We need a pneumatic caulking gun for window fitters and vehicle body builders. They run sealant all day and their hands give out on manual guns. They work outdoors and in workshops, with gloves on, in dust and wet. It takes the ordinary 310 ml cartridge: a tube open at the back with its own loose plunger, 210 to 216 mm from rear rim to front shoulder, 50 mm across (some are a full two inches) with about a 47 mm bore. The nozzle is up to 28 mm across at its foot. Changing a cartridge must need no tools.

Air comes at 6.3 bar through a hose with a standard R1/4 taper nipple. Our customers have regulators in the line, so bead speed gets set there. One finger has to run it, with 25 N at most wherever it sits on the trigger. Full pressure should be on the sealant within a second of pulling, and off it within a second of letting go, even with the cartridge nearly empty. Released, it uses no air. They work between frames and in corners, so keep it under 350 mm long with a cartridge in, not counting nozzle and hose, and under 70 mm wide at the barrel. Empty, it weighs 1.2 kg at most. A fitter must be able to change seals and valve with ordinary hand tools.

Plan on 5,000 a year. We're an air tool maker and we cast and machine in house. That volume pays for dies and small moulds, but machine time is short, so machine only where parts fit or seal. We can't roll threads.

# The design

**What the air does to the gun**

At 6.3 bar (0.63 MPa) the plunger pushes with 0.63 × π/4 × 47² = 1.1 kN. I size the front end for pressure over the full 50 mm, 1.24 kN. A gloved hand tightens the front with about 5 N m, which adds roughly 0.6 kN, so the barrel carries 1.8 kN. The trigger has to beat the same pressure on a valve with one finger.

**1. No rod: the air drives the cartridge's own plunger**

An air cylinder with a push rod works with any cartridge. But the rod needs about 200 mm behind the cartridge, which takes a 310 mm gun past 500 mm. The limit is 350 mm. So air goes straight into the open rear of the cartridge, and the gun has to seal on its rim.

**2. Clamping cartridges that differ by 6 mm**

- A bayonet or latch closes at one length and can't take up 6 mm. Outside latches also eat into the 70 mm width. A screwed end cap takes up any length and stays at 60 mm across.
- The rear rim beds in a flat nitrile ring, 35 × 55 × 3 mm, which accepts both diameters. A plug seal inside the bore would depend on a bore that cartridge makers don't hold closely.
- The barrel is 207 mm long and starts 1.5 mm ahead of the seal. A 210 mm cartridge stands 1.5 mm proud of it, so the cap can bed the rim before it meets the barrel. A 216 mm cartridge stands 7.5 mm proud, and just over three turns of the cap still hold.
- The thread has 3 mm pitch. Its lead angle is 3/(π × 54.4), about 1 degree, so it locks itself.

**3. A steel tube with cut threads**

The barrel is drawn steel tube, 55 × 1.8 mm. Its 51.4 mm bore passes a 50.8 mm cartridge. Aluminium would save weight, but the cap is screwed on and off all day in grit, and aluminium on aluminium tends to gall. The mass limit has room for steel.

Rolling is ruled out, so the threads are cut. They are 0.7 mm deep and leave 1.1 mm of wall, an area of 181 mm². Even with tightening force and working load added together, 4.5 kN/181 mm² = 25 MPa.

**4. A separate adaptor between barrel and handle**

Casting the rear cup in one with the handle saves a joint. But the cup needs a coarse thread and an undercut for the seal, and a part with a long grip swings badly in a lathe. A separate die-cast adaptor turns easily.

- Its M32 × 1.5 spigot screws into the head up to a shoulder. A 31.7 × 3.5 O-ring sits in a 3 mm gap, squeezed 14%. Pressure inside that ring pulls on the spigot with 0.63 × π/4 × 38² = 0.7 kN.
- The barrel is tightened on a metal ledge, not on the rubber. At 25 N m and friction of 0.15 the ledge carries about 2.7 kN, more than the 1.8 kN that pulls on it. A hand's 5 N m on the cap doesn't undo it.
- The seal's rim tucks 1.5 mm behind that ledge, so it stays in when a cartridge is pulled out.

**5. One valve that fills and vents**

A plain on-off valve traps air behind the plunger and the bead runs on. A spool valve vents, but its seals cross ports and add drag. I use a poppet and a hollow stem, in line with the inlet.

- Released, supply pressure and a 1.9 N spring hold the rubber poppet on its seat. The stem stands 1.1 mm off it, and the chamber is open to the air through the stem's 3.2 mm bore.
- The first 6 degrees of pull land the stem's foot on the poppet and shut the exhaust. The rest, to 16 degrees, lifts the poppet 1.5 mm. Supply can't open until the exhaust is shut.
- The seat's bore is 5.8 mm and the foot 4.2 mm, which leaves 12.6 mm², equal to a 4 mm hole. The gap under the poppet matches that from 0.7 mm of lift.
- A 5.8 N spring returns stem and trigger against an estimated 3.8 N of O-ring drag.

**6. Finger force**

At opening, the stem needs about 18 N for air on the seat, 2 N and 6 N for the springs and 4 N for drag: 30 N. The trigger meets it at a lever of 9.6 mm. A finger pulling straight back on the middle of the pad has 20 mm by then, so 30 × 9.6/20 = 14 N. Pivot and guide friction bring it to an estimated 18 N. A smaller seat would lighten the pull but narrow the air's way.

**7. The handle as pressure vessel**

Head and grip are one A356 casting. The grip is solid, 23 mm thick, and would be porous as a pressure die casting, so it is gravity cast in a steel die. An 8 mm passage drilled from the base crosses the valve bore and runs up behind the trigger slot into the head. A taper plug closes its lower end.

**How each piece is made**

- Handle: parted on its middle plane with 2 degrees of draft; socket and trigger slot are cored from the front. Only fits, seats, threads and air ways are machined. Impregnated, then powder coated.
- Adaptor and end cap: A380 die castings with drafted cups and holes, turned at threads and seats, coated.
- Barrel: sawn from stock tube, faced, threaded, painted.
- Trigger: zinc die casting, with only its pivot drilled.
- Stem and valve seat: turned from brass bar. Inlet bushing: turned from 17 mm hexagon steel.
- Poppet: compression moulded in 90 Shore nitrile. Flat seal: cut from sheet.
- Springs: coiled from stainless wire with closed ends.
- Bought: three O-rings, a 3 × 20 spring pin, an M10 × 1 taper plug.

**Order of assembly**

1. Wash the handle, blow out its passages, and screw in the plug with sealant.
2. Put O-ring and spring on the stem and slide it in from the heel, head first.
3. Drop spring and poppet into the inlet bushing, press in the seat, leak-test the unit, and screw it in with its O-ring.
4. Set the trigger in its slot and drive the pin.
5. Screw in the adaptor with its O-ring.
6. Tuck in the flat seal and tighten the barrel, short thread first, with a strap wrench.
7. Screw on the cap. Test shut-off, flow and venting with a dummy cartridge.

**Check against the brief**

- Cartridges of 210 to 216 mm, 50 and 50.8 mm across, nozzle foot to 28 mm: met. The cap's hole is 32 mm.
- No tools to change one: met by the screwed cap, but it is smooth outside, so its grip in wet gloves is to be tested. If it slips, the casting needs ribs.
- 6.3 bar, R1/4 nipple: the port fits and the barrel's 25 MPa is low against the steel's yield of 235 MPa. The castings' strength is to be tested, and tightness on every gun. First handle castings are to be sectioned for porosity.
- 25 N anywhere on the trigger: to be tested. The pull is heaviest at the pad's lowest edge. The lever there is about 15.5 mm, so 30 × 9.6/15.5 = 19 N before pivot friction, and an estimated 22 N with it. If the pad and the blade's front behind it reached 5 mm lower, the lever would be 10.5 mm and the pull 33 N, so both end above that. That leaves a gloved finger less to pull on, so the short pad is to be tried with gloves. The middle should pass, and so should the edge, but its 22 N rests on estimated drag and friction; the pull is to be tested at both.
- Pressure on within a second: to be tested. Filling 0.35 l takes 2.2 l of free air, and the valve passes over 8 l/s, so I expect about 0.3 s.
- Pressure off within a second: to be tested. I estimate 0.6 s with a spent cartridge.
- No air used when released: met by the closed poppet, subject to the leak test.
- Length: met, about 310 mm with the longest cartridge. Width: met, 60 mm.
- Mass: met, 1.04 kg.
- Service with hand tools: met, with a spanner for the valve and strap wrenches for barrel and adaptor. Seat, poppet and spring come out with the inlet bushing as one spare.
- Dust and wet: not shown. The cap will rub the paint off the barrel's front thread, and bare mild steel rusts. The barrel needs a plated thread, and the valve a trial in grit.
- No rolled threads: met, all are cut. 5,000 a year with little machining: not shown until the machining times per gun are added up against the hours we have.

Weak spots:

- Pivot play and the rubber's give cut the lift to about 1.2 mm, and the cast stops scatter it by 0.3 mm. Even 0.9 mm keeps the full air way.
- With the thinnest cord in the widest housing, O-ring squeeze falls to between 6 and 10%. That is open: shallower grooves or closer tolerances have to be settled before release.
- The trigger's hook comes within about 1 mm of the adaptor at full pull. The stops' scatter can take 0.3 × 23/8.4 = 0.8 mm of that, so the hook must come down a little.
- The unhardened zinc trigger wears on the stem, which slowly shortens the lift. At worst 0.9 − 0.7 = 0.2 mm can go before the air way narrows. Unless a wear test shows that this lasts, the trigger needs a steel insert there.

design.py (build123d, millimetres) builds the pieces and their assembly, and ends with product, the parts list, where each made piece names the folder of its shop programs. Its other words: bodies: what moves as one, the first standing still; joins: how the copies of a body hold; joints: a tree, each at 0 in the pose drawn; holds_by: the pair that keeps a setting, or hand, or load; flexible: thin and springy; stops: copies that meet at the end of a range; followers: pushed along until they touch; springs: their two ends; order: each copy with the way it comes from, and how far; show: about six seconds of the product at work; stands: false if it is held, hung or bolted down; comes_out: pulls right out; yearly: how many are made in a year; spec: the ratings, loads, sizes and flows of such a product; lead: screwed in along its way; tolerances: datums, sizes and fits that matter, by piece.

FILE: design.py
"""Rodless air caulking gun for 310 ml cartridges."""
from functools import cache
from math import cos, radians, sin, sqrt, tan

from build123d import *


# Handle: x along the barrel from the head's front face, z from the barrel's axis
HEAD_R, HEAD_CORNER_R, HEAD_EDGE_R, NECK_R = 24.5, 6, 2.5, 4
HEAD_W, HEAD_CROWN = 43, 0.8
HEAD_BACK = [(-40, 26), (-50.5, -2), (-42.5, -27)]
DOME_AXIS_X = 50  # the back is domed about an upright axis
PANEL_AT, PANEL_L, PANEL_H, PANEL_R, PANEL_DEPTH, PANEL_DRAFT = (-22, 3), 32, 18, 1, 1, 15
GRIP_ROWS = [  # z, back, front, and half the thickness
    (-16, -42.5, -10, 11), (-25, -43.5, -10, 11), (-34, -48, -10, 11), (-45, -53.5, -10.5, 11.5),
    (-56, -58, -12.5, 11.5), (-67, -60.5, -15.5, 11.5), (-78, -63, -20.5, 11.5), (-89, -68.5, -25, 11.5),
    (-100, -75.5, -27, 11.5), (-111, -82, -27.5, 11.5), (-122, -88, -28, 11.5)]
GRIP_CROWN, GRIP_BACK_BOW, GRIP_FRONT_BOW = 1, 2.5, 1
GRIP_BACK_R, GRIP_FRONT_R, BASE_R = 4, 3, 1.5
BASE_Z, HEEL, VALVE_ANGLE, PIVOT = -111.5, (-66, -101), 40, (-20, -63)
DRAFT, CORE_DRAFT, FACE_STOCK = 2, 1.5, 1.5
PIN_D, PIN_L, PIN_WALL, PIN_SLOT, PIN_CHAMFER = 3, 20, 0.6, 0.36, 0.6  # spring pin ISO 8752

# Socket in the head
SPIGOT_D, SPIGOT_PITCH, SPIGOT_L, SPIGOT_CHAMFER = 32, 1.5, 20, 1
SOCKET_THREAD_L, SOCKET_BORE_L = 23, 27
SOCKET_LEAD_IN = 0.5  # countersinks the thread clear of the adaptor's plain neck, so that the shoulder seats
SOCKET_CORE_D, SOCKET_DEPTH, SOCKET_FLOOR_R = 29, 43, 3
BIG_RING = (31.7, 3.5)  # O-ring JIS B2401 P32
GLAND_D, GLAND_L, GLAND_LEAD_IN = 38, 4.7, 0.5  # the standard housing of a P32 ring

# Valve bore, in depths from the heel's face
INLET_D, INLET_PITCH, INLET_L, INLET_THREAD_L = 12, 1, 15, 17
CHAMBER_L, THROAT_D, THROAT_L = 23, 10.2, 49.5  # the step between them stands behind the valve's seat
GUIDE_D, GUIDE_END, GUIDE_WALL = 6, 63.5, 2.5
FUNNEL_D, FUNNEL_ANGLE = 10, 30  # leads the stem's O-ring into the guide
DRILL_POINT = 118

# Air passage from the base of the grip to the head
PASSAGE_X, PASSAGE_ANGLE, PASSAGE_D, PASSAGE_L = -43.5, 5, 8, 102
PLUG_D, PLUG_PITCH, PLUG_L, PLUG_KEY, PLUG_SOCKET = 10, 1, 8, 5, 4  # taper plug DIN 906
PLUG_SPOT_D, PLUG_SPOT_L, PLUG_THREAD_L, PLUG_BORE_L = 12, 2, 13, 16
PLUG_SINK = 1  # sunk in the base, and 1 proud of its spot face

# Trigger, in the handle's coordinates
BLADE_TOP = [(-14, -33.5), (-6, -35), (5, -41.5)]
BLADE_BOTTOM = [(3, -49.2), (-9, -53), (-16, -65)]
BLADE_POCKET = [(-13, -36.5), (-6, -37.5), (3.5, -43.3), (2.5, -46.3), (-12.5, -50.5), (-19, -49.5), (-19, -43.5)]
PAD_FACE = [(3.4, -50.5), (5, -47.5), (13, -43.5)]  # ends high enough above the pivot for a light pull at its lowest edge
PAD_BACK = [(13, -38), (4, -40.5), (-1.3, -52)]
PAD_TIP_R, PAD_FOOT_R, PAD_EDGE_R, BLADE_CORNER_R, BLADE_EDGE_R, BLEND_R = 2.4, 1.3, 1, 1.5, 1.2, 0.4
BLADE_T, WEB_T, PAD_W, PIVOT_HOLE, TRIGGER_PULL = 6, 3, 14, 3.3, 16
BOSS_D, BOSS_W = 5, 6.8  # centres the trigger in its drafted slot
TAIL = [(-22.5, -73.5), (-27.5, -73.5), (-27.5, -69)]  # stops the return
DRIVE_ENDS = (8, 0.5)  # ahead of the valve's axis: the face bears on the stem's front rim and leaves its bore open
WAIST, SHOULDER = (54, 7), (73, -3.5)  # depth from the heel, distance ahead of the valve
SLOT_W, SLOT_TOP, SLOT_BOTTOM, SLOT_R = 6.8, -31.5, -76.5, 1.5

# Valve, in depths from the heel's face. The hollow stem is the exhaust: its foot shuts on the poppet, and only then lifts it
STEM_D, STEM_BORE, STEM_TIP, STEM_TIP_R = GUIDE_D - 0.04, 3.2, 67, 0.6
STEM_FOOT_D, STEM_FOOT_L, STEM_SHANK_D, EXHAUST_GAP = 4.2, 10, 5.8, 1.1
STEM_COLLAR_D, STEM_COLLAR_L, STEM_COLLAR_AT = 8, 1, 49.5  # seats the spring, and keeps the stem in while the trigger is out
SMALL_RING = (4.2, 1)
STEM_GROOVE_D, STEM_GROOVE_W, STEM_RING_AT = 4.35, 1.4, 59  # the ring stays in the plain guide
STEM_SPRING_D, STEM_SPRING_WIRE, STEM_SPRING_COILS, STEM_SPRING_FREE = 7.6, 0.6, 12, 49
SEAT_BORE, SEAT_LAND, SEAT_LIP, SEAT_L, SEAT_PRESS, SEAT_LEAD_IN = 5.8, 0.3, 0.7, 5, 0.03, (0.2, 0.6)
SEAT_FLANGE_D, SEAT_FLANGE_L, SEAT_RECESS_D, SEAT_RECESS_L = 10.7, 1.5, 8, 0.8
POPPET_D, POPPET_L, POPPET_BED, POPPET_SHANK_D, POPPET_SHANK_L = 7.5, 4.5, 0.1, 5, 2
POPPET_RIBS, POPPET_RIB_W, POPPET_OVER_RIBS = 4, 1.4, 8.6  # guide it in the bushing
SPRING_D, SPRING_WIRE, SPRING_COILS, SPRING_FREE = 6.5, 0.5, 6, 13.5

# Inlet bushing
HEX_AF, HEX_L, HEX_TURN, HEX_CHAMFER, NOSE_D, BUSHING_L = 17, 6, 20, 0.8, 16, 18
PORT_D, PORT_PITCH, PORT_THREAD_L = 13.157, 1.337, 14  # G1/4; seals on the thread of a taped R1/4 nipple, with the 11 of full thread of ISO 7-1
PORT_DRILL_D, PORT_DRILL_L = 11.8, 16.2
BUSHING_BORE, SPRING_BORE, SPRING_LEDGE = 5, 7, 2.5
SLEEVE_D, SLEEVE_END, SLEEVE_BORE, SLEEVE_FLOOR = 10.7, 21, 9, 5.5  # houses the poppet and its seat
INLET_RELIEF_D, INLET_RELIEF_L = 10.4, 2
INLET_RING, INLET_GLAND_D = (10, 1.5), 12.8  # seals the parallel thread from inside its relief

# Barrel, adaptor and cap
BARREL_D, BARREL_L = 55, 207
BARREL_WALL = 1.8  # tube to EN 10305; takes a standard cartridge, 50 or 2 inches across and 210 to 216 long
LEAD, THREAD_L, THREAD_TIP, THREAD_FLANK = 3, 26, 1.2, 30
REAR_THREAD_L = THREAD_L - LEAD
THREAD_ROOT_D = 53.6
NUT_MINOR_D, NUT_MAJOR_D, NUT_RELIEF_D, NUT_RELIEF_L = 53.9, 55.5, 55.8, 5
CUP_D, CUP_DRAFT, CUP_BACK_R, CUP_MOUTH_R = 60, 1, 2.5, 1.8
ADAPTOR_L, ADAPTOR_BEVEL, CAP_L, CAP_BEVEL, CUP_FLAT_D = 30, 2, 22, 0.5, 46
ADAPTOR_FLOOR, ADAPTOR_BORE = 4.5, 23.5
LEDGE_D, LEDGE_T = 52, 1.5  # the barrel is tightened on this ledge, and the seal is tucked in behind it
SPIGOT_RELIEF_D, SPIGOT_RELIEF_L = 29.8, 3
CAP_FLOOR, CAP_HOLE = 3, 32
SEAL_ID, SEAL_OD, SEAL_T, SEAL_GROOVE_D = 35, 55, 3, 55.4  # the cap beds the cartridge's rim in it
BREAK, CHAMFER = 0.3, 0.8

POINT = 1 / tan(radians(DRILL_POINT / 2))
CHAMBER_D = INLET_D - INLET_PITCH
FUNNEL_AT = THROAT_L + (THROAT_D - FUNNEL_D) / 2 * POINT
GUIDE_AT = FUNNEL_AT + (FUNNEL_D - GUIDE_D) / 2 / tan(radians(FUNNEL_ANGLE))
SEAT_AT = SLEEVE_END - SEAT_L
POPPET_AT = SEAT_AT + POPPET_BED
STEM_FOOT = POPPET_AT + EXHAUST_GAP
STEM_RIM = STEM_D / 2 - STEM_TIP_R
STEM_SPRING_AT = SLEEVE_END + SEAT_FLANGE_L - SEAT_RECESS_L
STEM_SPRING_FITTED = STEM_COLLAR_AT - STEM_SPRING_AT
SPRING_FITTED = POPPET_AT - POPPET_L - SPRING_LEDGE
BARREL_X = ADAPTOR_FLOOR + SEAL_T + LEDGE_T
CAP_X = BARREL_X + BARREL_L + CAP_FLOOR
THREAD_PLAY = 2 * THREAD_TIP + (NUT_MAJOR_D - THREAD_ROOT_D) * tan(radians(THREAD_FLANK)) - LEAD
NUT_GROOVE_AT = (THREAD_L - LEAD / 2) % LEAD - THREAD_PLAY / 2  # from the barrel's end, with the loaded flanks bearing

VALVE = Plane(Pos(HEEL[0], 0, HEEL[1]) * Rot(Y=VALVE_ANGLE))
PASSAGE = Plane(Pos(PASSAGE_X, 0, BASE_Z) * Rot(Y=PASSAGE_ANGLE))
SOCKET = Plane(Rot(Y=-90))
LOW = (Align.CENTER, Align.CENTER, Align.MIN)


def by_valve(depth, ahead=0):
    """The place (x, z) at a depth from the heel, and so far ahead of the valve's axis."""
    place = VALVE.from_local_coords((ahead, 0, depth))
    return Vector(place.X, place.Z)


def on_drive(ahead):
    """A point of the trigger's face that drives the stem. It touches the stem's rim, and stands square to it at full pull."""
    tilt = radians(TRIGGER_PULL)
    return by_valve(STEM_TIP - STEM_TIP_R + STEM_TIP_R / cos(tilt) + (STEM_RIM - ahead) * tan(tilt), ahead)


def pulled(place):
    """Where a point of the trigger lies at full pull."""
    return Vector(PIVOT) + (Vector(place) - Vector(PIVOT)).rotate(Axis.Z, TRIGGER_PULL)


def meet(a, b, c, d):
    """Where the line through a and b crosses that through c and d."""
    return Vector(Axis(a, Vector(b) - Vector(a)).intersect(Axis(c, Vector(d) - Vector(c))))


def turned(points, plane=Plane.XY):
    """A solid of revolution through (radius, height) points, about the plane's normal."""
    with BuildPart() as body:
        with BuildSketch(Plane.XZ):
            Polygon(*points, align=None)
        revolve(axis=Axis.Z)
    return plane * body.part


def grip_section(z, back, front, half):
    edge, rear, fore = half - GRIP_CROWN, back + GRIP_BACK_BOW, front - GRIP_FRONT_BOW
    with BuildSketch(Plane.XY.offset(z)) as section:
        with BuildLine():
            ThreePointArc((rear, edge), (back, 0), (rear, -edge))
            ThreePointArc((rear, -edge), ((back + front) / 2, -half), (fore, -edge))
            ThreePointArc((fore, -edge), (front, 0), (fore, edge))
            ThreePointArc((fore, edge), ((back + front) / 2, half), (rear, edge))
        make_face()
        fillet(section.vertices().sort_by(Axis.X)[:2], GRIP_BACK_R)
        fillet(section.vertices().sort_by(Axis.X)[-2:], GRIP_FRONT_R)
    return section.sketch


@cache
def handle_outside():
    """The handle as the two die halves form it, with stock on its front and heel."""
    side, belly, eaves = HEAD_W / 2, -sqrt(HEAD_R**2 - HEAD_W**2 / 4), HEAD_R - HEAD_CROWN
    with BuildPart() as grip:
        loft([grip_section(*row) for row in GRIP_ROWS])
        with BuildSketch(Plane.XZ):
            corner = meet(by_valve(-FACE_STOCK), by_valve(-FACE_STOCK, 1), (0, BASE_Z), (1, BASE_Z))
            Polygon(by_valve(-FACE_STOCK, -HEAD_R), corner, (0, BASE_Z), (0, 0), (HEEL[0], 0), align=None)
        extrude(amount=side, both=True, taper=DRAFT, mode=Mode.INTERSECT)
        fillet([e for e in grip.edges(Select.NEW) if e.geom_type != GeomType.LINE], BASE_R)
    with BuildPart() as handle:
        with BuildSketch(Plane.YZ.offset(FACE_STOCK)) as section:
            with BuildLine():
                ThreePointArc((-side, belly), (0, -HEAD_R), (side, belly))
                Polyline((side, belly), (side, eaves), (0, HEAD_R), (-side, eaves), (-side, belly))
            make_face()
            fillet(section.vertices().filter_by(lambda v: abs(v.X) > 1), HEAD_CORNER_R)
        extrude(amount=HEEL[0])
        with BuildSketch(Plane.XZ):
            with BuildLine():
                ThreePointArc(*HEAD_BACK)
                Polyline(HEAD_BACK[2], (DOME_AXIS_X, HEAD_BACK[2][1]), (DOME_AXIS_X, HEAD_BACK[0][1]), HEAD_BACK[0])
            make_face()
        revolve(axis=Axis((DOME_AXIS_X, 0, 0), (0, 0, 1)), mode=Mode.INTERSECT)
        ends = handle.faces().sort_by(Axis.X)
        fillet(ends[0].edges() + ends[-1].edges(), HEAD_EDGE_R)
        add(grip.part)
        fillet(handle.edges(Select.NEW), NECK_R)
        for way in (1, -1):
            with BuildSketch(Plane.XZ.offset(way * side)):
                with Locations(PANEL_AT):
                    RectangleRounded(PANEL_L, PANEL_H, PANEL_R)
            extrude(amount=-way * PANEL_DEPTH, taper=PANEL_DRAFT, mode=Mode.SUBTRACT)
    return handle.part


def socket_core():
    length = SOCKET_DEPTH + FACE_STOCK
    with BuildPart() as core:
        with Locations(SOCKET.offset(-FACE_STOCK)):
            Cone(SOCKET_CORE_D / 2, SOCKET_CORE_D / 2 - length * tan(radians(CORE_DRAFT)), length, align=LOW)
        fillet(core.faces().sort_by(Axis.X)[0].edges(), SOCKET_FLOOR_R)
    return core.part


def slot_core():
    """The trigger's slot: its back wall stops the pull, its lower wall the return."""
    wall = pulled(BLADE_TOP[0]), pulled(by_valve(*SHOULDER))
    ahead = GUIDE_D / 2 + GUIDE_WALL
    upper = meet(*wall, (0, SLOT_TOP), (1, SLOT_TOP))
    lower = meet(*wall, by_valve(GUIDE_END), by_valve(GUIDE_END, ahead))
    rest = meet(*TAIL[1:], by_valve(0, ahead), by_valve(GUIDE_END, ahead))
    with BuildPart() as core:
        with BuildSketch(Plane.XZ) as side:
            Polygon((FACE_STOCK, SLOT_TOP + 1), upper, lower, by_valve(GUIDE_END, ahead), rest, (rest.X, SLOT_BOTTOM),
                    (FACE_STOCK, SLOT_BOTTOM - 1), align=None)
            fillet(side.vertices().filter_by(lambda v: v.X < 0), SLOT_R + 0.2)
        extrude(amount=SLOT_W, both=True)
        deep, mouth = lower.X - 1, SLOT_W / 2 + (FACE_STOCK - lower.X) * tan(radians(CORE_DRAFT))
        with BuildSketch():
            Polygon((deep, -SLOT_W / 2), (FACE_STOCK, -mouth), (FACE_STOCK, mouth), (deep, SLOT_W / 2), align=None)
        extrude(amount=BASE_Z, mode=Mode.INTERSECT)
        cheeks = core.faces().sort_by(Axis.Y)
        fillet((cheeks[0].edges() + cheeks[-1].edges()).filter_by(lambda e: e.center().X < 0), SLOT_R)
    return core.part


def socket_bore():
    gland, thread, bore = GLAND_D / 2, SPIGOT_D / 2, (SPIGOT_D - SPIGOT_PITCH) / 2
    return turned([(0, 0), (gland + GLAND_LEAD_IN, 0), (gland, GLAND_LEAD_IN / tan(radians(30))), (gland, GLAND_L),
                   (thread + SOCKET_LEAD_IN, GLAND_L), (thread, GLAND_L + SOCKET_LEAD_IN / tan(radians(30))),
                   (thread, SOCKET_THREAD_L), (bore, SOCKET_THREAD_L), (bore, SOCKET_BORE_L), (0, SOCKET_BORE_L)], SOCKET)


def valve_bore():
    gland, thread, chamber, throat, guide = INLET_GLAND_D / 2, INLET_D / 2, CHAMBER_D / 2, THROAT_D / 2, GUIDE_D / 2
    return turned([(0, 0), (gland + BREAK, 0), (gland, BREAK), (gland, INLET_RELIEF_L), (thread, INLET_RELIEF_L),
                   (thread, INLET_THREAD_L), (chamber, INLET_THREAD_L), (chamber, CHAMBER_L), (throat, CHAMBER_L + (chamber - throat) * POINT),
                   (throat, THROAT_L), (FUNNEL_D / 2, FUNNEL_AT), (guide, GUIDE_AT), (guide, GUIDE_END + SLOT_R), (0, GUIDE_END + SLOT_R)], VALVE)


def air_passage():
    spot, thread, bore, way = PLUG_SPOT_D / 2, PLUG_D / 2, (PLUG_D - PLUG_PITCH) / 2, PASSAGE_D / 2
    return turned([(0, -PLUG_SPOT_L), (spot, -PLUG_SPOT_L), (spot, PLUG_SPOT_L), (thread + BREAK, PLUG_SPOT_L), (thread, PLUG_SPOT_L + BREAK),
                   (thread, PLUG_THREAD_L), (bore, PLUG_THREAD_L), (bore, PLUG_BORE_L),
                   (way, PLUG_BORE_L + (bore - way) * POINT), (way, PASSAGE_L), (0, PASSAGE_L)], PASSAGE)


@cache
def make_handle():
    with BuildPart() as handle:
        add(handle_outside())
        split(bisect_by=SOCKET)
        split(bisect_by=VALVE)
        for room in (socket_core(), slot_core(), socket_bore(), air_passage(), valve_bore()):
            add(room, mode=Mode.SUBTRACT)
        with BuildSketch(Plane.XZ):
            with Locations(PIVOT):
                Circle(PIN_D / 2)
        extrude(amount=HEAD_W, both=True, mode=Mode.SUBTRACT)
    return handle.part


@cache
def trigger_casting():
    with BuildPart() as blade:
        with BuildSketch(Plane.XZ) as side:
            with BuildLine():
                ThreePointArc(*BLADE_TOP)
                Line(BLADE_TOP[2], BLADE_BOTTOM[0])
                ThreePointArc(*BLADE_BOTTOM)
                Polyline(BLADE_BOTTOM[2], *TAIL, by_valve(*WAIST), *map(on_drive, DRIVE_ENDS), by_valve(*SHOULDER), BLADE_TOP[0])
            make_face()
            fillet(side.vertices().filter_by(lambda v: v.X < 0), BLADE_CORNER_R)
        extrude(amount=BLADE_T / 2)
        draft(blade.faces().filter_by(Plane.XZ, reverse=True), Plane.XZ, CORE_DRAFT)
        fillet(blade.faces().sort_by(Axis.Y)[0].edges().sort_by(Axis.X)[:-1], BLADE_EDGE_R)
        with BuildSketch(Plane.XZ.offset(BLADE_T / 2)) as pocket:
            Polygon(*BLADE_POCKET, align=None)
            fillet(pocket.vertices(), BLADE_CORNER_R)
        extrude(amount=(WEB_T - BLADE_T) / 2, taper=PANEL_DRAFT, mode=Mode.SUBTRACT)
        fillet(blade.edges().filter_by_position(Axis.Y, -WEB_T / 2 - 0.01, -WEB_T / 2 + 0.01).filter_by(Plane.XZ), BLEND_R)
        with BuildSketch(Plane.XZ.offset(BLADE_T / 2)):
            with Locations(PIVOT):
                Circle(BOSS_D / 2)
        extrude(amount=(BOSS_W - BLADE_T) / 2, taper=PANEL_DRAFT)
    with BuildPart() as trigger:
        with BuildSketch(Plane.XZ) as side:  # hooked finger pad
            with BuildLine():
                ThreePointArc(*PAD_FACE)
                Line(PAD_FACE[2], PAD_BACK[0])
                ThreePointArc(*PAD_BACK)
                Line(PAD_BACK[2], PAD_FACE[0])
            make_face()
            fillet(side.vertices().sort_by(Axis.Y)[-2:], PAD_TIP_R)
            fillet(side.vertices().sort_by(Axis.Y)[:2], PAD_FOOT_R)
        extrude(amount=PAD_W / 2)
        draft(trigger.faces().filter_by(Plane.XZ, reverse=True), Plane.XZ, CORE_DRAFT)
        fillet(trigger.faces().sort_by(Axis.Y)[0].edges(), PAD_EDGE_R)
        add(blade.part)
        fillet(trigger.edges(Select.NEW).filter_by(lambda e: e.center().Y < -0.1), BLEND_R)
        mirror(about=Plane.XZ)
    return trigger.part


def make_trigger():
    with BuildPart() as trigger:
        add(trigger_casting())
        with BuildSketch(Plane.XZ):
            with Locations(PIVOT):
                Circle(PIVOT_HOLE / 2)
        extrude(amount=BLADE_T, both=True, mode=Mode.SUBTRACT)
    return trigger.part


def thread_groove(bottom_d, crest_d, start, end):
    """The groove of the coarse right-hand thread, turn by turn: it passes +x at z = start, and runs to end or beyond."""
    bottom, mouth = bottom_d / 2, crest_d / 2 + (0.2 if crest_d > bottom_d else -0.2)
    tip = THREAD_TIP / 2
    wide = tip + abs(mouth - bottom) * tan(radians(THREAD_FLANK))
    path = Helix(LEAD, LEAD, bottom, mode=Mode.PRIVATE)
    with BuildPart() as turn:
        with BuildSketch(Plane.XZ):
            Polygon((bottom, -tip), (mouth, -wide), (mouth, wide), (bottom, tip), align=None)
        sweep(path=path, is_frenet=True)
    return [Pos(Z=start + k * LEAD) * turn.part for k in range(-int((start - end) // LEAD))]


@cache
def make_barrel():
    out, bore = BARREL_D / 2, BARREL_D / 2 - BARREL_WALL
    end = [(bore, BREAK), (bore + BREAK, 0), (out - CHAMFER, 0), (out, CHAMFER)]
    with BuildPart() as barrel:
        add(turned(end + [(r, BARREL_L - z) for r, z in reversed(end)], Plane(Rot(Z=90))))
        for place, length in ((Pos(), REAR_THREAD_L), (Pos(Z=BARREL_L) * Rot(X=180), THREAD_L)):
            for turn in thread_groove(THREAD_ROOT_D, BARREL_D, length % LEAD - 2 * LEAD, length):
                add(place * turn, mode=Mode.SUBTRACT)
    return barrel.part


def cup_outside(length, bevel):
    """The outside of the adaptor's and the cap's cup, open toward +z."""
    r, slope = CUP_D / 2, tan(radians(CUP_DRAFT))
    with BuildPart() as cup:
        with BuildSketch(Plane.XZ) as side:
            Polygon((0, 0), (CUP_FLAT_D / 2, 0), (r - (length - bevel) * slope, bevel), (r, length), (0, length), align=None)
            fillet(side.vertices().sort_by(Axis.X)[-2], CUP_BACK_R)
        revolve(axis=Axis.Z)
    return cup.part

def threaded_cup(length, bevel, barrel_end):
    relief, minor, neck = NUT_RELIEF_D / 2, NUT_MINOR_D / 2, barrel_end + NUT_RELIEF_L
    with BuildPart() as cup:
        add(cup_outside(length, bevel))
        fillet(cup.faces().sort_by(Axis.Z)[-1].edges(), CUP_MOUTH_R)
        add(turned([(0, barrel_end), (relief, barrel_end), (relief, neck), (minor, neck),
                    (minor, length - CHAMFER), (minor + CHAMFER, length), (0, length)], Plane(Rot(Z=90))), mode=Mode.SUBTRACT)
        start = neck - LEAD / 2
        for turn in thread_groove(NUT_MAJOR_D, NUT_MINOR_D, start - (start - barrel_end - NUT_GROOVE_AT) % LEAD, length + LEAD / 2):
            add(turn, mode=Mode.SUBTRACT)
    return cup.part

def cored_hole(diameter, start, end, angle, stock):
    """A hole that widens toward +z, run on through the stock on the faces at both its ends."""
    ends = (start - stock, end + stock)
    return turned([(0, ends[0]), *((diameter / 2 + (z - start) * tan(radians(angle)), z) for z in ends), (0, ends[1])])


def air_hole(stock=0):
    return cored_hole(ADAPTOR_BORE, -SPIGOT_L, ADAPTOR_FLOOR, DRAFT, stock)


def nozzle_hole(stock=0):
    return cored_hole(CAP_HOLE, 0, CAP_FLOOR, PANEL_DRAFT, stock)


@cache
def make_adaptor():
    r, relief, neck = SPIGOT_D / 2, SPIGOT_RELIEF_D / 2, -GLAND_L - SPIGOT_RELIEF_L
    with BuildPart() as adaptor:
        add(threaded_cup(ADAPTOR_L, ADAPTOR_BEVEL, BARREL_X))
        with Locations((0, 0, ADAPTOR_FLOOR)):
            Cylinder(SEAL_GROOVE_D / 2, SEAL_T, align=LOW, mode=Mode.SUBTRACT)
            Cylinder(LEDGE_D / 2, SEAL_T + LEDGE_T, align=LOW, mode=Mode.SUBTRACT)
        add(turned([(0, 0), (r, 0), (r, -GLAND_L), (relief, -GLAND_L), (relief, neck), (r, neck),
                    (r, SPIGOT_CHAMFER - SPIGOT_L), (r - SPIGOT_CHAMFER, -SPIGOT_L), (0, -SPIGOT_L)]))
        add(air_hole(), mode=Mode.SUBTRACT)
    return adaptor.part


@cache
def make_end_cap():
    with BuildPart() as cap:
        add(threaded_cup(CAP_L, CAP_BEVEL, CAP_FLOOR))
        add(nozzle_hole(), mode=Mode.SUBTRACT)
    return cap.part


def make_flat_seal():
    with BuildPart() as seal:
        with BuildSketch():
            Circle(SEAL_OD / 2)
            Circle(SEAL_ID / 2, mode=Mode.SUBTRACT)
        extrude(amount=SEAL_T)
    return seal.part


def make_inlet_bushing():
    nose, flat, thread, relief, sleeve = NOSE_D / 2, HEX_AF / 2, INLET_D / 2, INLET_RELIEF_D / 2, SLEEVE_D / 2
    port, drill, bore, pocket, room = PORT_D / 2, PORT_DRILL_D / 2, BUSHING_BORE / 2, SPRING_BORE / 2, SLEEVE_BORE / 2
    corner, mouth = flat / cos(radians(30)), -BUSHING_L
    with BuildPart() as bushing:
        with BuildSketch(Plane.XY.offset(mouth)):
            RegularPolygon(flat, 6, major_radius=False)
        extrude(amount=BUSHING_L + SLEEVE_END)
        add(turned([(0, mouth), (nose - BREAK, mouth), (nose, mouth + BREAK), (nose, -HEX_L), (flat, -HEX_L), (corner + 0.1, HEX_CHAMFER - HEX_L),
                    (corner + 0.1, -HEX_CHAMFER), (flat, 0), (relief, 0), (relief, INLET_RELIEF_L), (thread, INLET_RELIEF_L),
                    (thread, INLET_L - thread + sleeve), (sleeve, INLET_L), (sleeve, SLEEVE_END), (0, SLEEVE_END)]), mode=Mode.INTERSECT)
        add(turned([(0, mouth), (port + BREAK, mouth), (port, mouth + BREAK), (port, mouth + PORT_THREAD_L), (drill, mouth + PORT_THREAD_L),
                    (drill, mouth + PORT_DRILL_L), (bore, mouth + PORT_DRILL_L), (bore, SPRING_LEDGE), (pocket, SPRING_LEDGE), (pocket, SLEEVE_FLOOR),
                    (room, SLEEVE_FLOOR), (room, SLEEVE_END - BREAK), (room + BREAK, SLEEVE_END), (0, SLEEVE_END)]), mode=Mode.SUBTRACT)
    return bushing.part


def make_valve_seat():
    bore, fit, flange, recess = SEAT_BORE / 2, (SLEEVE_BORE + SEAT_PRESS) / 2, SEAT_FLANGE_D / 2, SEAT_RECESS_D / 2
    foot, back = SEAT_AT + SEAT_LIP, SLEEVE_END + SEAT_FLANGE_L
    return turned([(bore, SEAT_AT), (bore + SEAT_LAND, SEAT_AT), (fit - SEAT_LEAD_IN[0], foot), (fit, foot + SEAT_LEAD_IN[1]), (fit, SLEEVE_END),
                   (flange, SLEEVE_END), (flange, back), (recess, back), (recess, STEM_SPRING_AT), (bore, STEM_SPRING_AT)])


def make_valve_stem():
    bore, foot, shank, collar, root, land = (d / 2 for d in (STEM_BORE, STEM_FOOT_D, STEM_SHANK_D, STEM_COLLAR_D, STEM_GROOVE_D, STEM_D))
    ankle, neck = STEM_FOOT + STEM_FOOT_L, STEM_COLLAR_AT + STEM_COLLAR_L
    low, high = STEM_RING_AT - STEM_GROOVE_W / 2, STEM_RING_AT + STEM_GROOVE_W / 2
    with BuildPart() as stem:
        add(turned([(bore, STEM_FOOT), (foot, STEM_FOOT), (foot, ankle), (shank, ankle + shank - foot), (shank, STEM_COLLAR_AT), (collar, STEM_COLLAR_AT),
                    (collar, neck), (land, neck), (land, low), (root, low), (root, high), (land, high), (land, STEM_TIP), (bore, STEM_TIP)]))
        fillet(stem.faces().sort_by(Axis.Z)[-1].outer_wire().edges(), STEM_TIP_R)
    return stem.part


def make_valve_poppet():
    with BuildPart() as poppet:
        with BuildSketch():
            Circle(POPPET_D / 2)
            with PolarLocations((POPPET_OVER_RIBS - POPPET_RIB_W) / 2, POPPET_RIBS):
                Circle(POPPET_RIB_W / 2)
        extrude(amount=-POPPET_L)
        with Locations((0, 0, -POPPET_L - POPPET_SHANK_L)):
            Cone(POPPET_SHANK_D / 2 - BREAK, POPPET_SHANK_D / 2, POPPET_SHANK_L, align=LOW)
    return poppet.part


def coil(diameter, wire, length):
    """The room that a spring takes as fitted."""
    with BuildPart() as spring:
        with BuildSketch():
            Circle(diameter / 2)
            Circle(diameter / 2 - wire, mode=Mode.SUBTRACT)
        extrude(amount=length)
    return spring.part


def make_valve_spring():
    return coil(SPRING_D, SPRING_WIRE, SPRING_FITTED)


def make_stem_spring():
    return coil(STEM_SPRING_D, STEM_SPRING_WIRE, STEM_SPRING_FITTED)


def make_o_ring(bore, cord):
    with BuildPart() as ring:
        Torus((bore + cord) / 2, cord / 2)
    return ring.part


def make_spring_pin():
    with BuildPart() as pin:
        Cylinder(PIN_D / 2, PIN_L)
        chamfer(pin.edges().filter_by(GeomType.CIRCLE), PIN_CHAMFER, PIN_WALL / 2)
        Cylinder(PIN_D / 2 - PIN_WALL, PIN_L, mode=Mode.SUBTRACT)
        with Locations((-PIN_D / 2, 0)):
            Box(PIN_D, PIN_SLOT, PIN_L, mode=Mode.SUBTRACT)
    return pin.part


def make_passage_plug():
    with BuildPart() as plug:
        with Locations((0, 0, -PLUG_L / 2)):  # the thread tapers 1:16
            Cone(PLUG_D / 2 - PLUG_L / 64, PLUG_D / 2 + PLUG_L / 64, PLUG_L)
        chamfer(plug.edges().group_by(Axis.Z)[0] + plug.edges().group_by(Axis.Z)[-1], 0.6 * PLUG_PITCH)
        with BuildSketch():
            RegularPolygon(PLUG_KEY / 2, 6, major_radius=False)
        extrude(amount=-PLUG_SOCKET, mode=Mode.SUBTRACT)
    return plug.part


AXIS_Z = -by_valve(-BUSHING_L, NOSE_D / 2 - BREAK).Y
GUN = Pos(Z=AXIS_Z)
ON_BARREL = GUN * Plane.YZ.location
ON_VALVE = GUN * VALVE.location

if __name__ == "__main__":
    assembly = Compound(children=[
        GUN * make_handle(),  # Handle-1
        ON_BARREL * make_adaptor(),  # Adaptor-1
        ON_BARREL * Pos(Z=-GLAND_L / 2) * make_o_ring(*BIG_RING),  # Adaptor O-ring-1
        ON_BARREL * Pos(Z=ADAPTOR_FLOOR) * make_flat_seal(),  # Flat seal-1
        ON_BARREL * Pos(Z=BARREL_X) * make_barrel(),  # Barrel-1
        ON_BARREL * Pos(Z=CAP_X) * Rot(X=180) * make_end_cap(),  # End cap-1
        GUN * make_trigger(),  # Trigger-1
        GUN * Pos(PIVOT[0], 0, PIVOT[1]) * Rot(X=90) * make_spring_pin(),  # Spring pin-1
        ON_VALVE * make_valve_stem(),  # Valve stem-1
        ON_VALVE * Pos(Z=STEM_RING_AT) * make_o_ring(*SMALL_RING),  # Stem O-ring-1
        ON_VALVE * Pos(Z=STEM_SPRING_AT) * make_stem_spring(),  # Stem spring-1
        ON_VALVE * make_valve_seat(),  # Valve seat-1
        ON_VALVE * Pos(Z=POPPET_AT) * make_valve_poppet(),  # Valve poppet-1
        ON_VALVE * Pos(Z=SPRING_LEDGE) * make_valve_spring(),  # Valve spring-1
        ON_VALVE * Rot(Z=HEX_TURN) * make_inlet_bushing(),  # Inlet bushing-1
        ON_VALVE * Pos(Z=INLET_RELIEF_L / 2) * make_o_ring(*INLET_RING),  # Inlet O-ring-1
        GUN * PASSAGE.location * Pos(Z=PLUG_SINK) * Rot(X=180) * make_passage_plug(),  # Passage plug-1
    ])


def on_valve(depth):
    return list((ON_VALVE * Pos(Z=depth)).position)


def thread(male, d, pitch, start, end):
    return {"male": male, "d": d, "pitch": pitch, "from": list(start), "to": list(end)}


PIN_AHEAD, _, PIN_DEPTH = VALVE.to_local_coords(Vector(PIVOT[0], 0, PIVOT[1]))
LEVER, RISE = PIN_AHEAD - STEM_RIM, STEM_TIP - STEM_TIP_R - PIN_DEPTH  # from the pin to the centre of the rim's radius
STROKE = LEVER * sin(radians(TRIGGER_PULL)) + RISE * (1 - cos(radians(TRIGGER_PULL)))
CAP_OFF = 360 * (CAP_L - CAP_FLOOR + 2) / LEAD
INWARD, FROM_HEEL, FORWARD, ON_AXIS = list(VALVE.z_dir), list(-VALVE.z_dir), [1, 0, 0], [0, 0, AXIS_Z]
RED, BLACK = "#c80a19 paint", "#16181a paint"

product = {
    "name": "Air caulking gun",
    "yearly": 5000,
    "stands": False,
    "pieces": {
        # Handle and adaptor are also impregnated against porosity before coating
        "Handle": {"folder": "handle", "material": "aluminium A356", "finish": RED, "threads": [
            thread(False, SPIGOT_D, SPIGOT_PITCH, (-GLAND_L, 0, 0), (-SOCKET_THREAD_L, 0, 0)),
            thread(False, PLUG_D, PLUG_PITCH, PASSAGE.offset(PLUG_SPOT_L).origin, PASSAGE.offset(PLUG_THREAD_L).origin),
            thread(False, INLET_D, INLET_PITCH, VALVE.offset(INLET_RELIEF_L).origin, VALVE.offset(INLET_THREAD_L).origin)]},
        "Adaptor": {"folder": "adaptor", "material": "aluminium A380", "finish": BLACK, "threads": [
            thread(True, SPIGOT_D, SPIGOT_PITCH, (0, 0, -SPIGOT_L), (0, 0, -GLAND_L - SPIGOT_RELIEF_L))]},
        "Barrel": {"folder": "barrel", "material": "mild steel S235", "finish": RED},
        "End cap": {"folder": "end_cap", "material": "aluminium A380", "finish": BLACK},
        "Trigger": {"folder": "trigger", "material": "zinc", "finish": BLACK},
        "Flat seal": {"folder": "flat_seal", "material": "rubber NBR", "finish": "black rubber"},
        "Valve stem": {"folder": "valve_stem", "material": "brass C360", "finish": "brass"},
        "Stem spring": {"folder": "stem_spring", "material": "stainless steel 304", "finish": "stainless steel"},
        "Valve seat": {"folder": "valve_seat", "material": "brass C360", "finish": "brass"},
        "Valve poppet": {"folder": "valve_poppet", "material": "rubber NBR", "finish": "black rubber"},  # 90 Shore A
        "Valve spring": {"folder": "valve_spring", "material": "stainless steel 304", "finish": "stainless steel"},
        "Inlet bushing": {"folder": "inlet_bushing", "material": "free-cutting steel 11SMnPb30", "finish": "blackened steel", "threads": [
            thread(True, INLET_D, INLET_PITCH, (0, 0, INLET_L), (0, 0, INLET_RELIEF_L)),
            thread(False, PORT_D, PORT_PITCH, (0, 0, -BUSHING_L), (0, 0, PORT_THREAD_L - BUSHING_L))]},
        "Adaptor O-ring": {"bought": "ORING 31.7x3.5", "material": "rubber NBR"},
        "Stem O-ring": {"bought": "ORING 4.2x1", "material": "rubber NBR"},
        "Inlet O-ring": {"bought": "ORING 10x1.5", "material": "rubber NBR"},
        "Spring pin": {"bought": "slotted spring pin ISO 8752 3 x 20, heavy duty, 6.32 kN", "material": "spring steel",
                       "finish": "blackened steel", "grams": 0.66, "flexible": True},  # drawn closed to its hole, 3.3 to 3.5 across when free
        # The plug and the hose's nipple go in with thread sealant
        "Passage plug": {"bought": "taper screw plug DIN906 M10x1, steel, hexagon socket 5", "material": "mild steel S235", "finish": "blackened steel",
                         "grams": 3.9, "threads": [{**thread(True, PLUG_D, PLUG_PITCH, (0, 0, 0), (0, 0, -PLUG_L)), "taper": "1:16"}]},
    },
    # Adaptor and barrel are tightened on their metal shoulders to 25 N m, five times what a hand gives the cap
    "bodies": {"frame": ["Handle-1"], "trigger": ["Trigger-1"], "valve": ["Valve stem-1", "Stem O-ring-1"], "poppet": ["Valve poppet-1"], "cap": ["End cap-1"]},
    "joins": [["Spring pin-1", "Handle-1", "press"], ["Valve seat-1", "Inlet bushing-1", "press"]],
    "joints": [
        {"name": "trigger", "type": "hinge", "on": "frame", "moves": "trigger", "at": [PIVOT[0], 0, AXIS_Z + PIVOT[1]], "axis": [0, -1, 0],
         "range": [0, TRIGGER_PULL], "holds_by": "hand"},  # the stem's spring returns it to its stop
        {"name": "valve", "type": "slide", "on": "frame", "moves": "valve", "at": on_valve(STEM_RING_AT), "axis": FROM_HEEL, "range": [0, STROKE]},
        {"name": "poppet", "type": "slide", "on": "frame", "moves": "poppet", "at": on_valve(POPPET_AT - POPPET_L / 2), "axis": FROM_HEEL,
         "range": [0, STROKE - EXHAUST_GAP]},
        {"name": "cap", "type": "screw", "on": "frame", "moves": "cap", "at": [CAP_X, 0, AXIS_Z], "axis": FORWARD, "pitch": LEAD,
         "range": [0, CAP_OFF], "comes_out": True}],  # its thread locks itself, kept under load by the flat seal
    "stops": [{"joint": "trigger", "at": 0, "between": ["Trigger-1", "Handle-1"]},
              {"joint": "trigger", "at": TRIGGER_PULL, "between": ["Trigger-1", "Handle-1"]},
              {"joint": "poppet", "at": 0, "between": ["Valve poppet-1", "Valve seat-1"]},
              {"joint": "cap", "at": 0, "between": ["End cap-1", "Barrel-1"]}],  # when empty; in use the cap stops sooner, on the cartridge
    "followers": [{"joint": "valve", "between": ["Valve stem-1", "Trigger-1"], "toward": -1},
                  {"joint": "poppet", "between": ["Valve poppet-1", "Valve stem-1"], "toward": -1}],
    "springs": [{"copy": "Valve spring-1", "from": ["frame", on_valve(SPRING_LEDGE)], "to": ["poppet", on_valve(POPPET_AT - POPPET_L)]},
                {"copy": "Stem spring-1", "from": ["frame", on_valve(STEM_SPRING_AT)], "to": ["valve", on_valve(STEM_COLLAR_AT)]}],
    "order": [
        {"put": ["Handle-1"]},
        {"put": ["Passage plug-1"], "from": list(-PASSAGE.z_dir), "travel": 15},
        {"group": "stem", "steps": [
            {"put": ["Valve stem-1"]},
            {"put": ["Stem O-ring-1"], "from": INWARD, "travel": 12},
            {"put": ["Stem spring-1"], "from": FROM_HEEL, "travel": 40}]},
        {"put": ["@stem"], "from": FROM_HEEL, "travel": 70},
        {"group": "inlet", "steps": [
            {"put": ["Inlet bushing-1"]},
            {"put": ["Valve spring-1"], "from": INWARD, "travel": 22},
            {"put": ["Valve poppet-1"], "from": INWARD, "travel": 15},
            {"put": ["Valve seat-1"], "from": INWARD, "travel": 8},
            {"put": ["Inlet O-ring-1"], "from": INWARD, "travel": 25}]},
        {"put": ["@inlet"], "from": FROM_HEEL, "travel": 25},
        {"put": ["Trigger-1"], "from": FORWARD, "travel": 35},
        {"put": ["Spring pin-1"], "from": [0, -1, 0], "travel": 30},
        {"group": "adaptor", "steps": [{"put": ["Adaptor-1"]}, {"put": ["Adaptor O-ring-1"], "from": [-1, 0, 0], "travel": 25}]},
        {"put": ["@adaptor"], "from": FORWARD, "travel": 25},
        {"put": ["Flat seal-1"], "from": FORWARD, "travel": 30},
        {"put": ["Barrel-1"], "from": FORWARD, "travel": 24, "lead": LEAD, "at": ON_AXIS},
        {"put": ["End cap-1"], "from": FORWARD, "travel": 21, "lead": LEAD, "at": ON_AXIS}],
    "show": [{"move": {"cap": CAP_OFF}, "seconds": 1.5}, {"move": {"cap": 0}, "seconds": 1.5},
             {"move": {"trigger": TRIGGER_PULL}, "seconds": 0.7}, {"move": {"trigger": TRIGGER_PULL}, "seconds": 1.5},
             {"move": {"trigger": 0}, "seconds": 0.5}],
    "tolerances": {
        "Handle": {"features": [{"at": [-GLAND_L / 2, 0, GLAND_D / 2], "size": "H9", "ra": 1.6},
                                {"at": list(VALVE.offset(STEM_RING_AT + 2).origin), "d": GUIDE_D, "size": "H7", "ra": 0.8}]},
        "Valve stem": {"features": [{"at": [STEM_GROOVE_D / 2, 0, STEM_RING_AT], "size": "h9", "ra": 0.8}]},
        "Valve seat": {"features": [{"at": [(SLEEVE_BORE + SEAT_PRESS) / 2, 0, SLEEVE_END - 2], "size": "js7"}]},
        "Inlet bushing": {"features": [{"at": [SLEEVE_BORE / 2, 0, SLEEVE_END - 2], "size": "H7"}]}},
    "spec": {
        "size": [302, 60, 150], "grams": 1040, "mates": [["Inlet bushing-1", "G1/4"]],
        "work": [{"drive": "trigger", "by": "finger", "out": "poppet", "travel": 1.5, "newtons": 18.5}],  # 6.3 bar on the seat
        "loads": [{"in": "Handle-1", "bar": 6.3}, {"in": "Adaptor-1", "bar": 6.3}, {"in": "Inlet bushing-1", "bar": 6.3},
                  {"on": "End cap-1", "newtons": 1240, "way": FORWARD, "at": [CAP_X - CAP_FLOOR, 0, AXIS_Z]}],  # 6.3 bar on the cartridge
        # Supply, then exhaust; the room that they fill and empty runs on from the adaptor to the cartridge's plunger
        "flows": [{"of": "air", "bar": 6.3, "in": on_valve(-HEX_L), "out": [-SPIGOT_L / 2, 0, AXIS_Z],
                   "open": {"trigger": TRIGGER_PULL}, "shut": {"trigger": 0}, "bore": 4},
                  {"of": "air", "bar": 6.3, "in": [-SPIGOT_L / 2, 0, AXIS_Z], "out": on_valve(GUIDE_END),
                   "open": {"trigger": 0}, "shut": {"trigger": TRIGGER_PULL / 2}, "bore": 3}]},
}
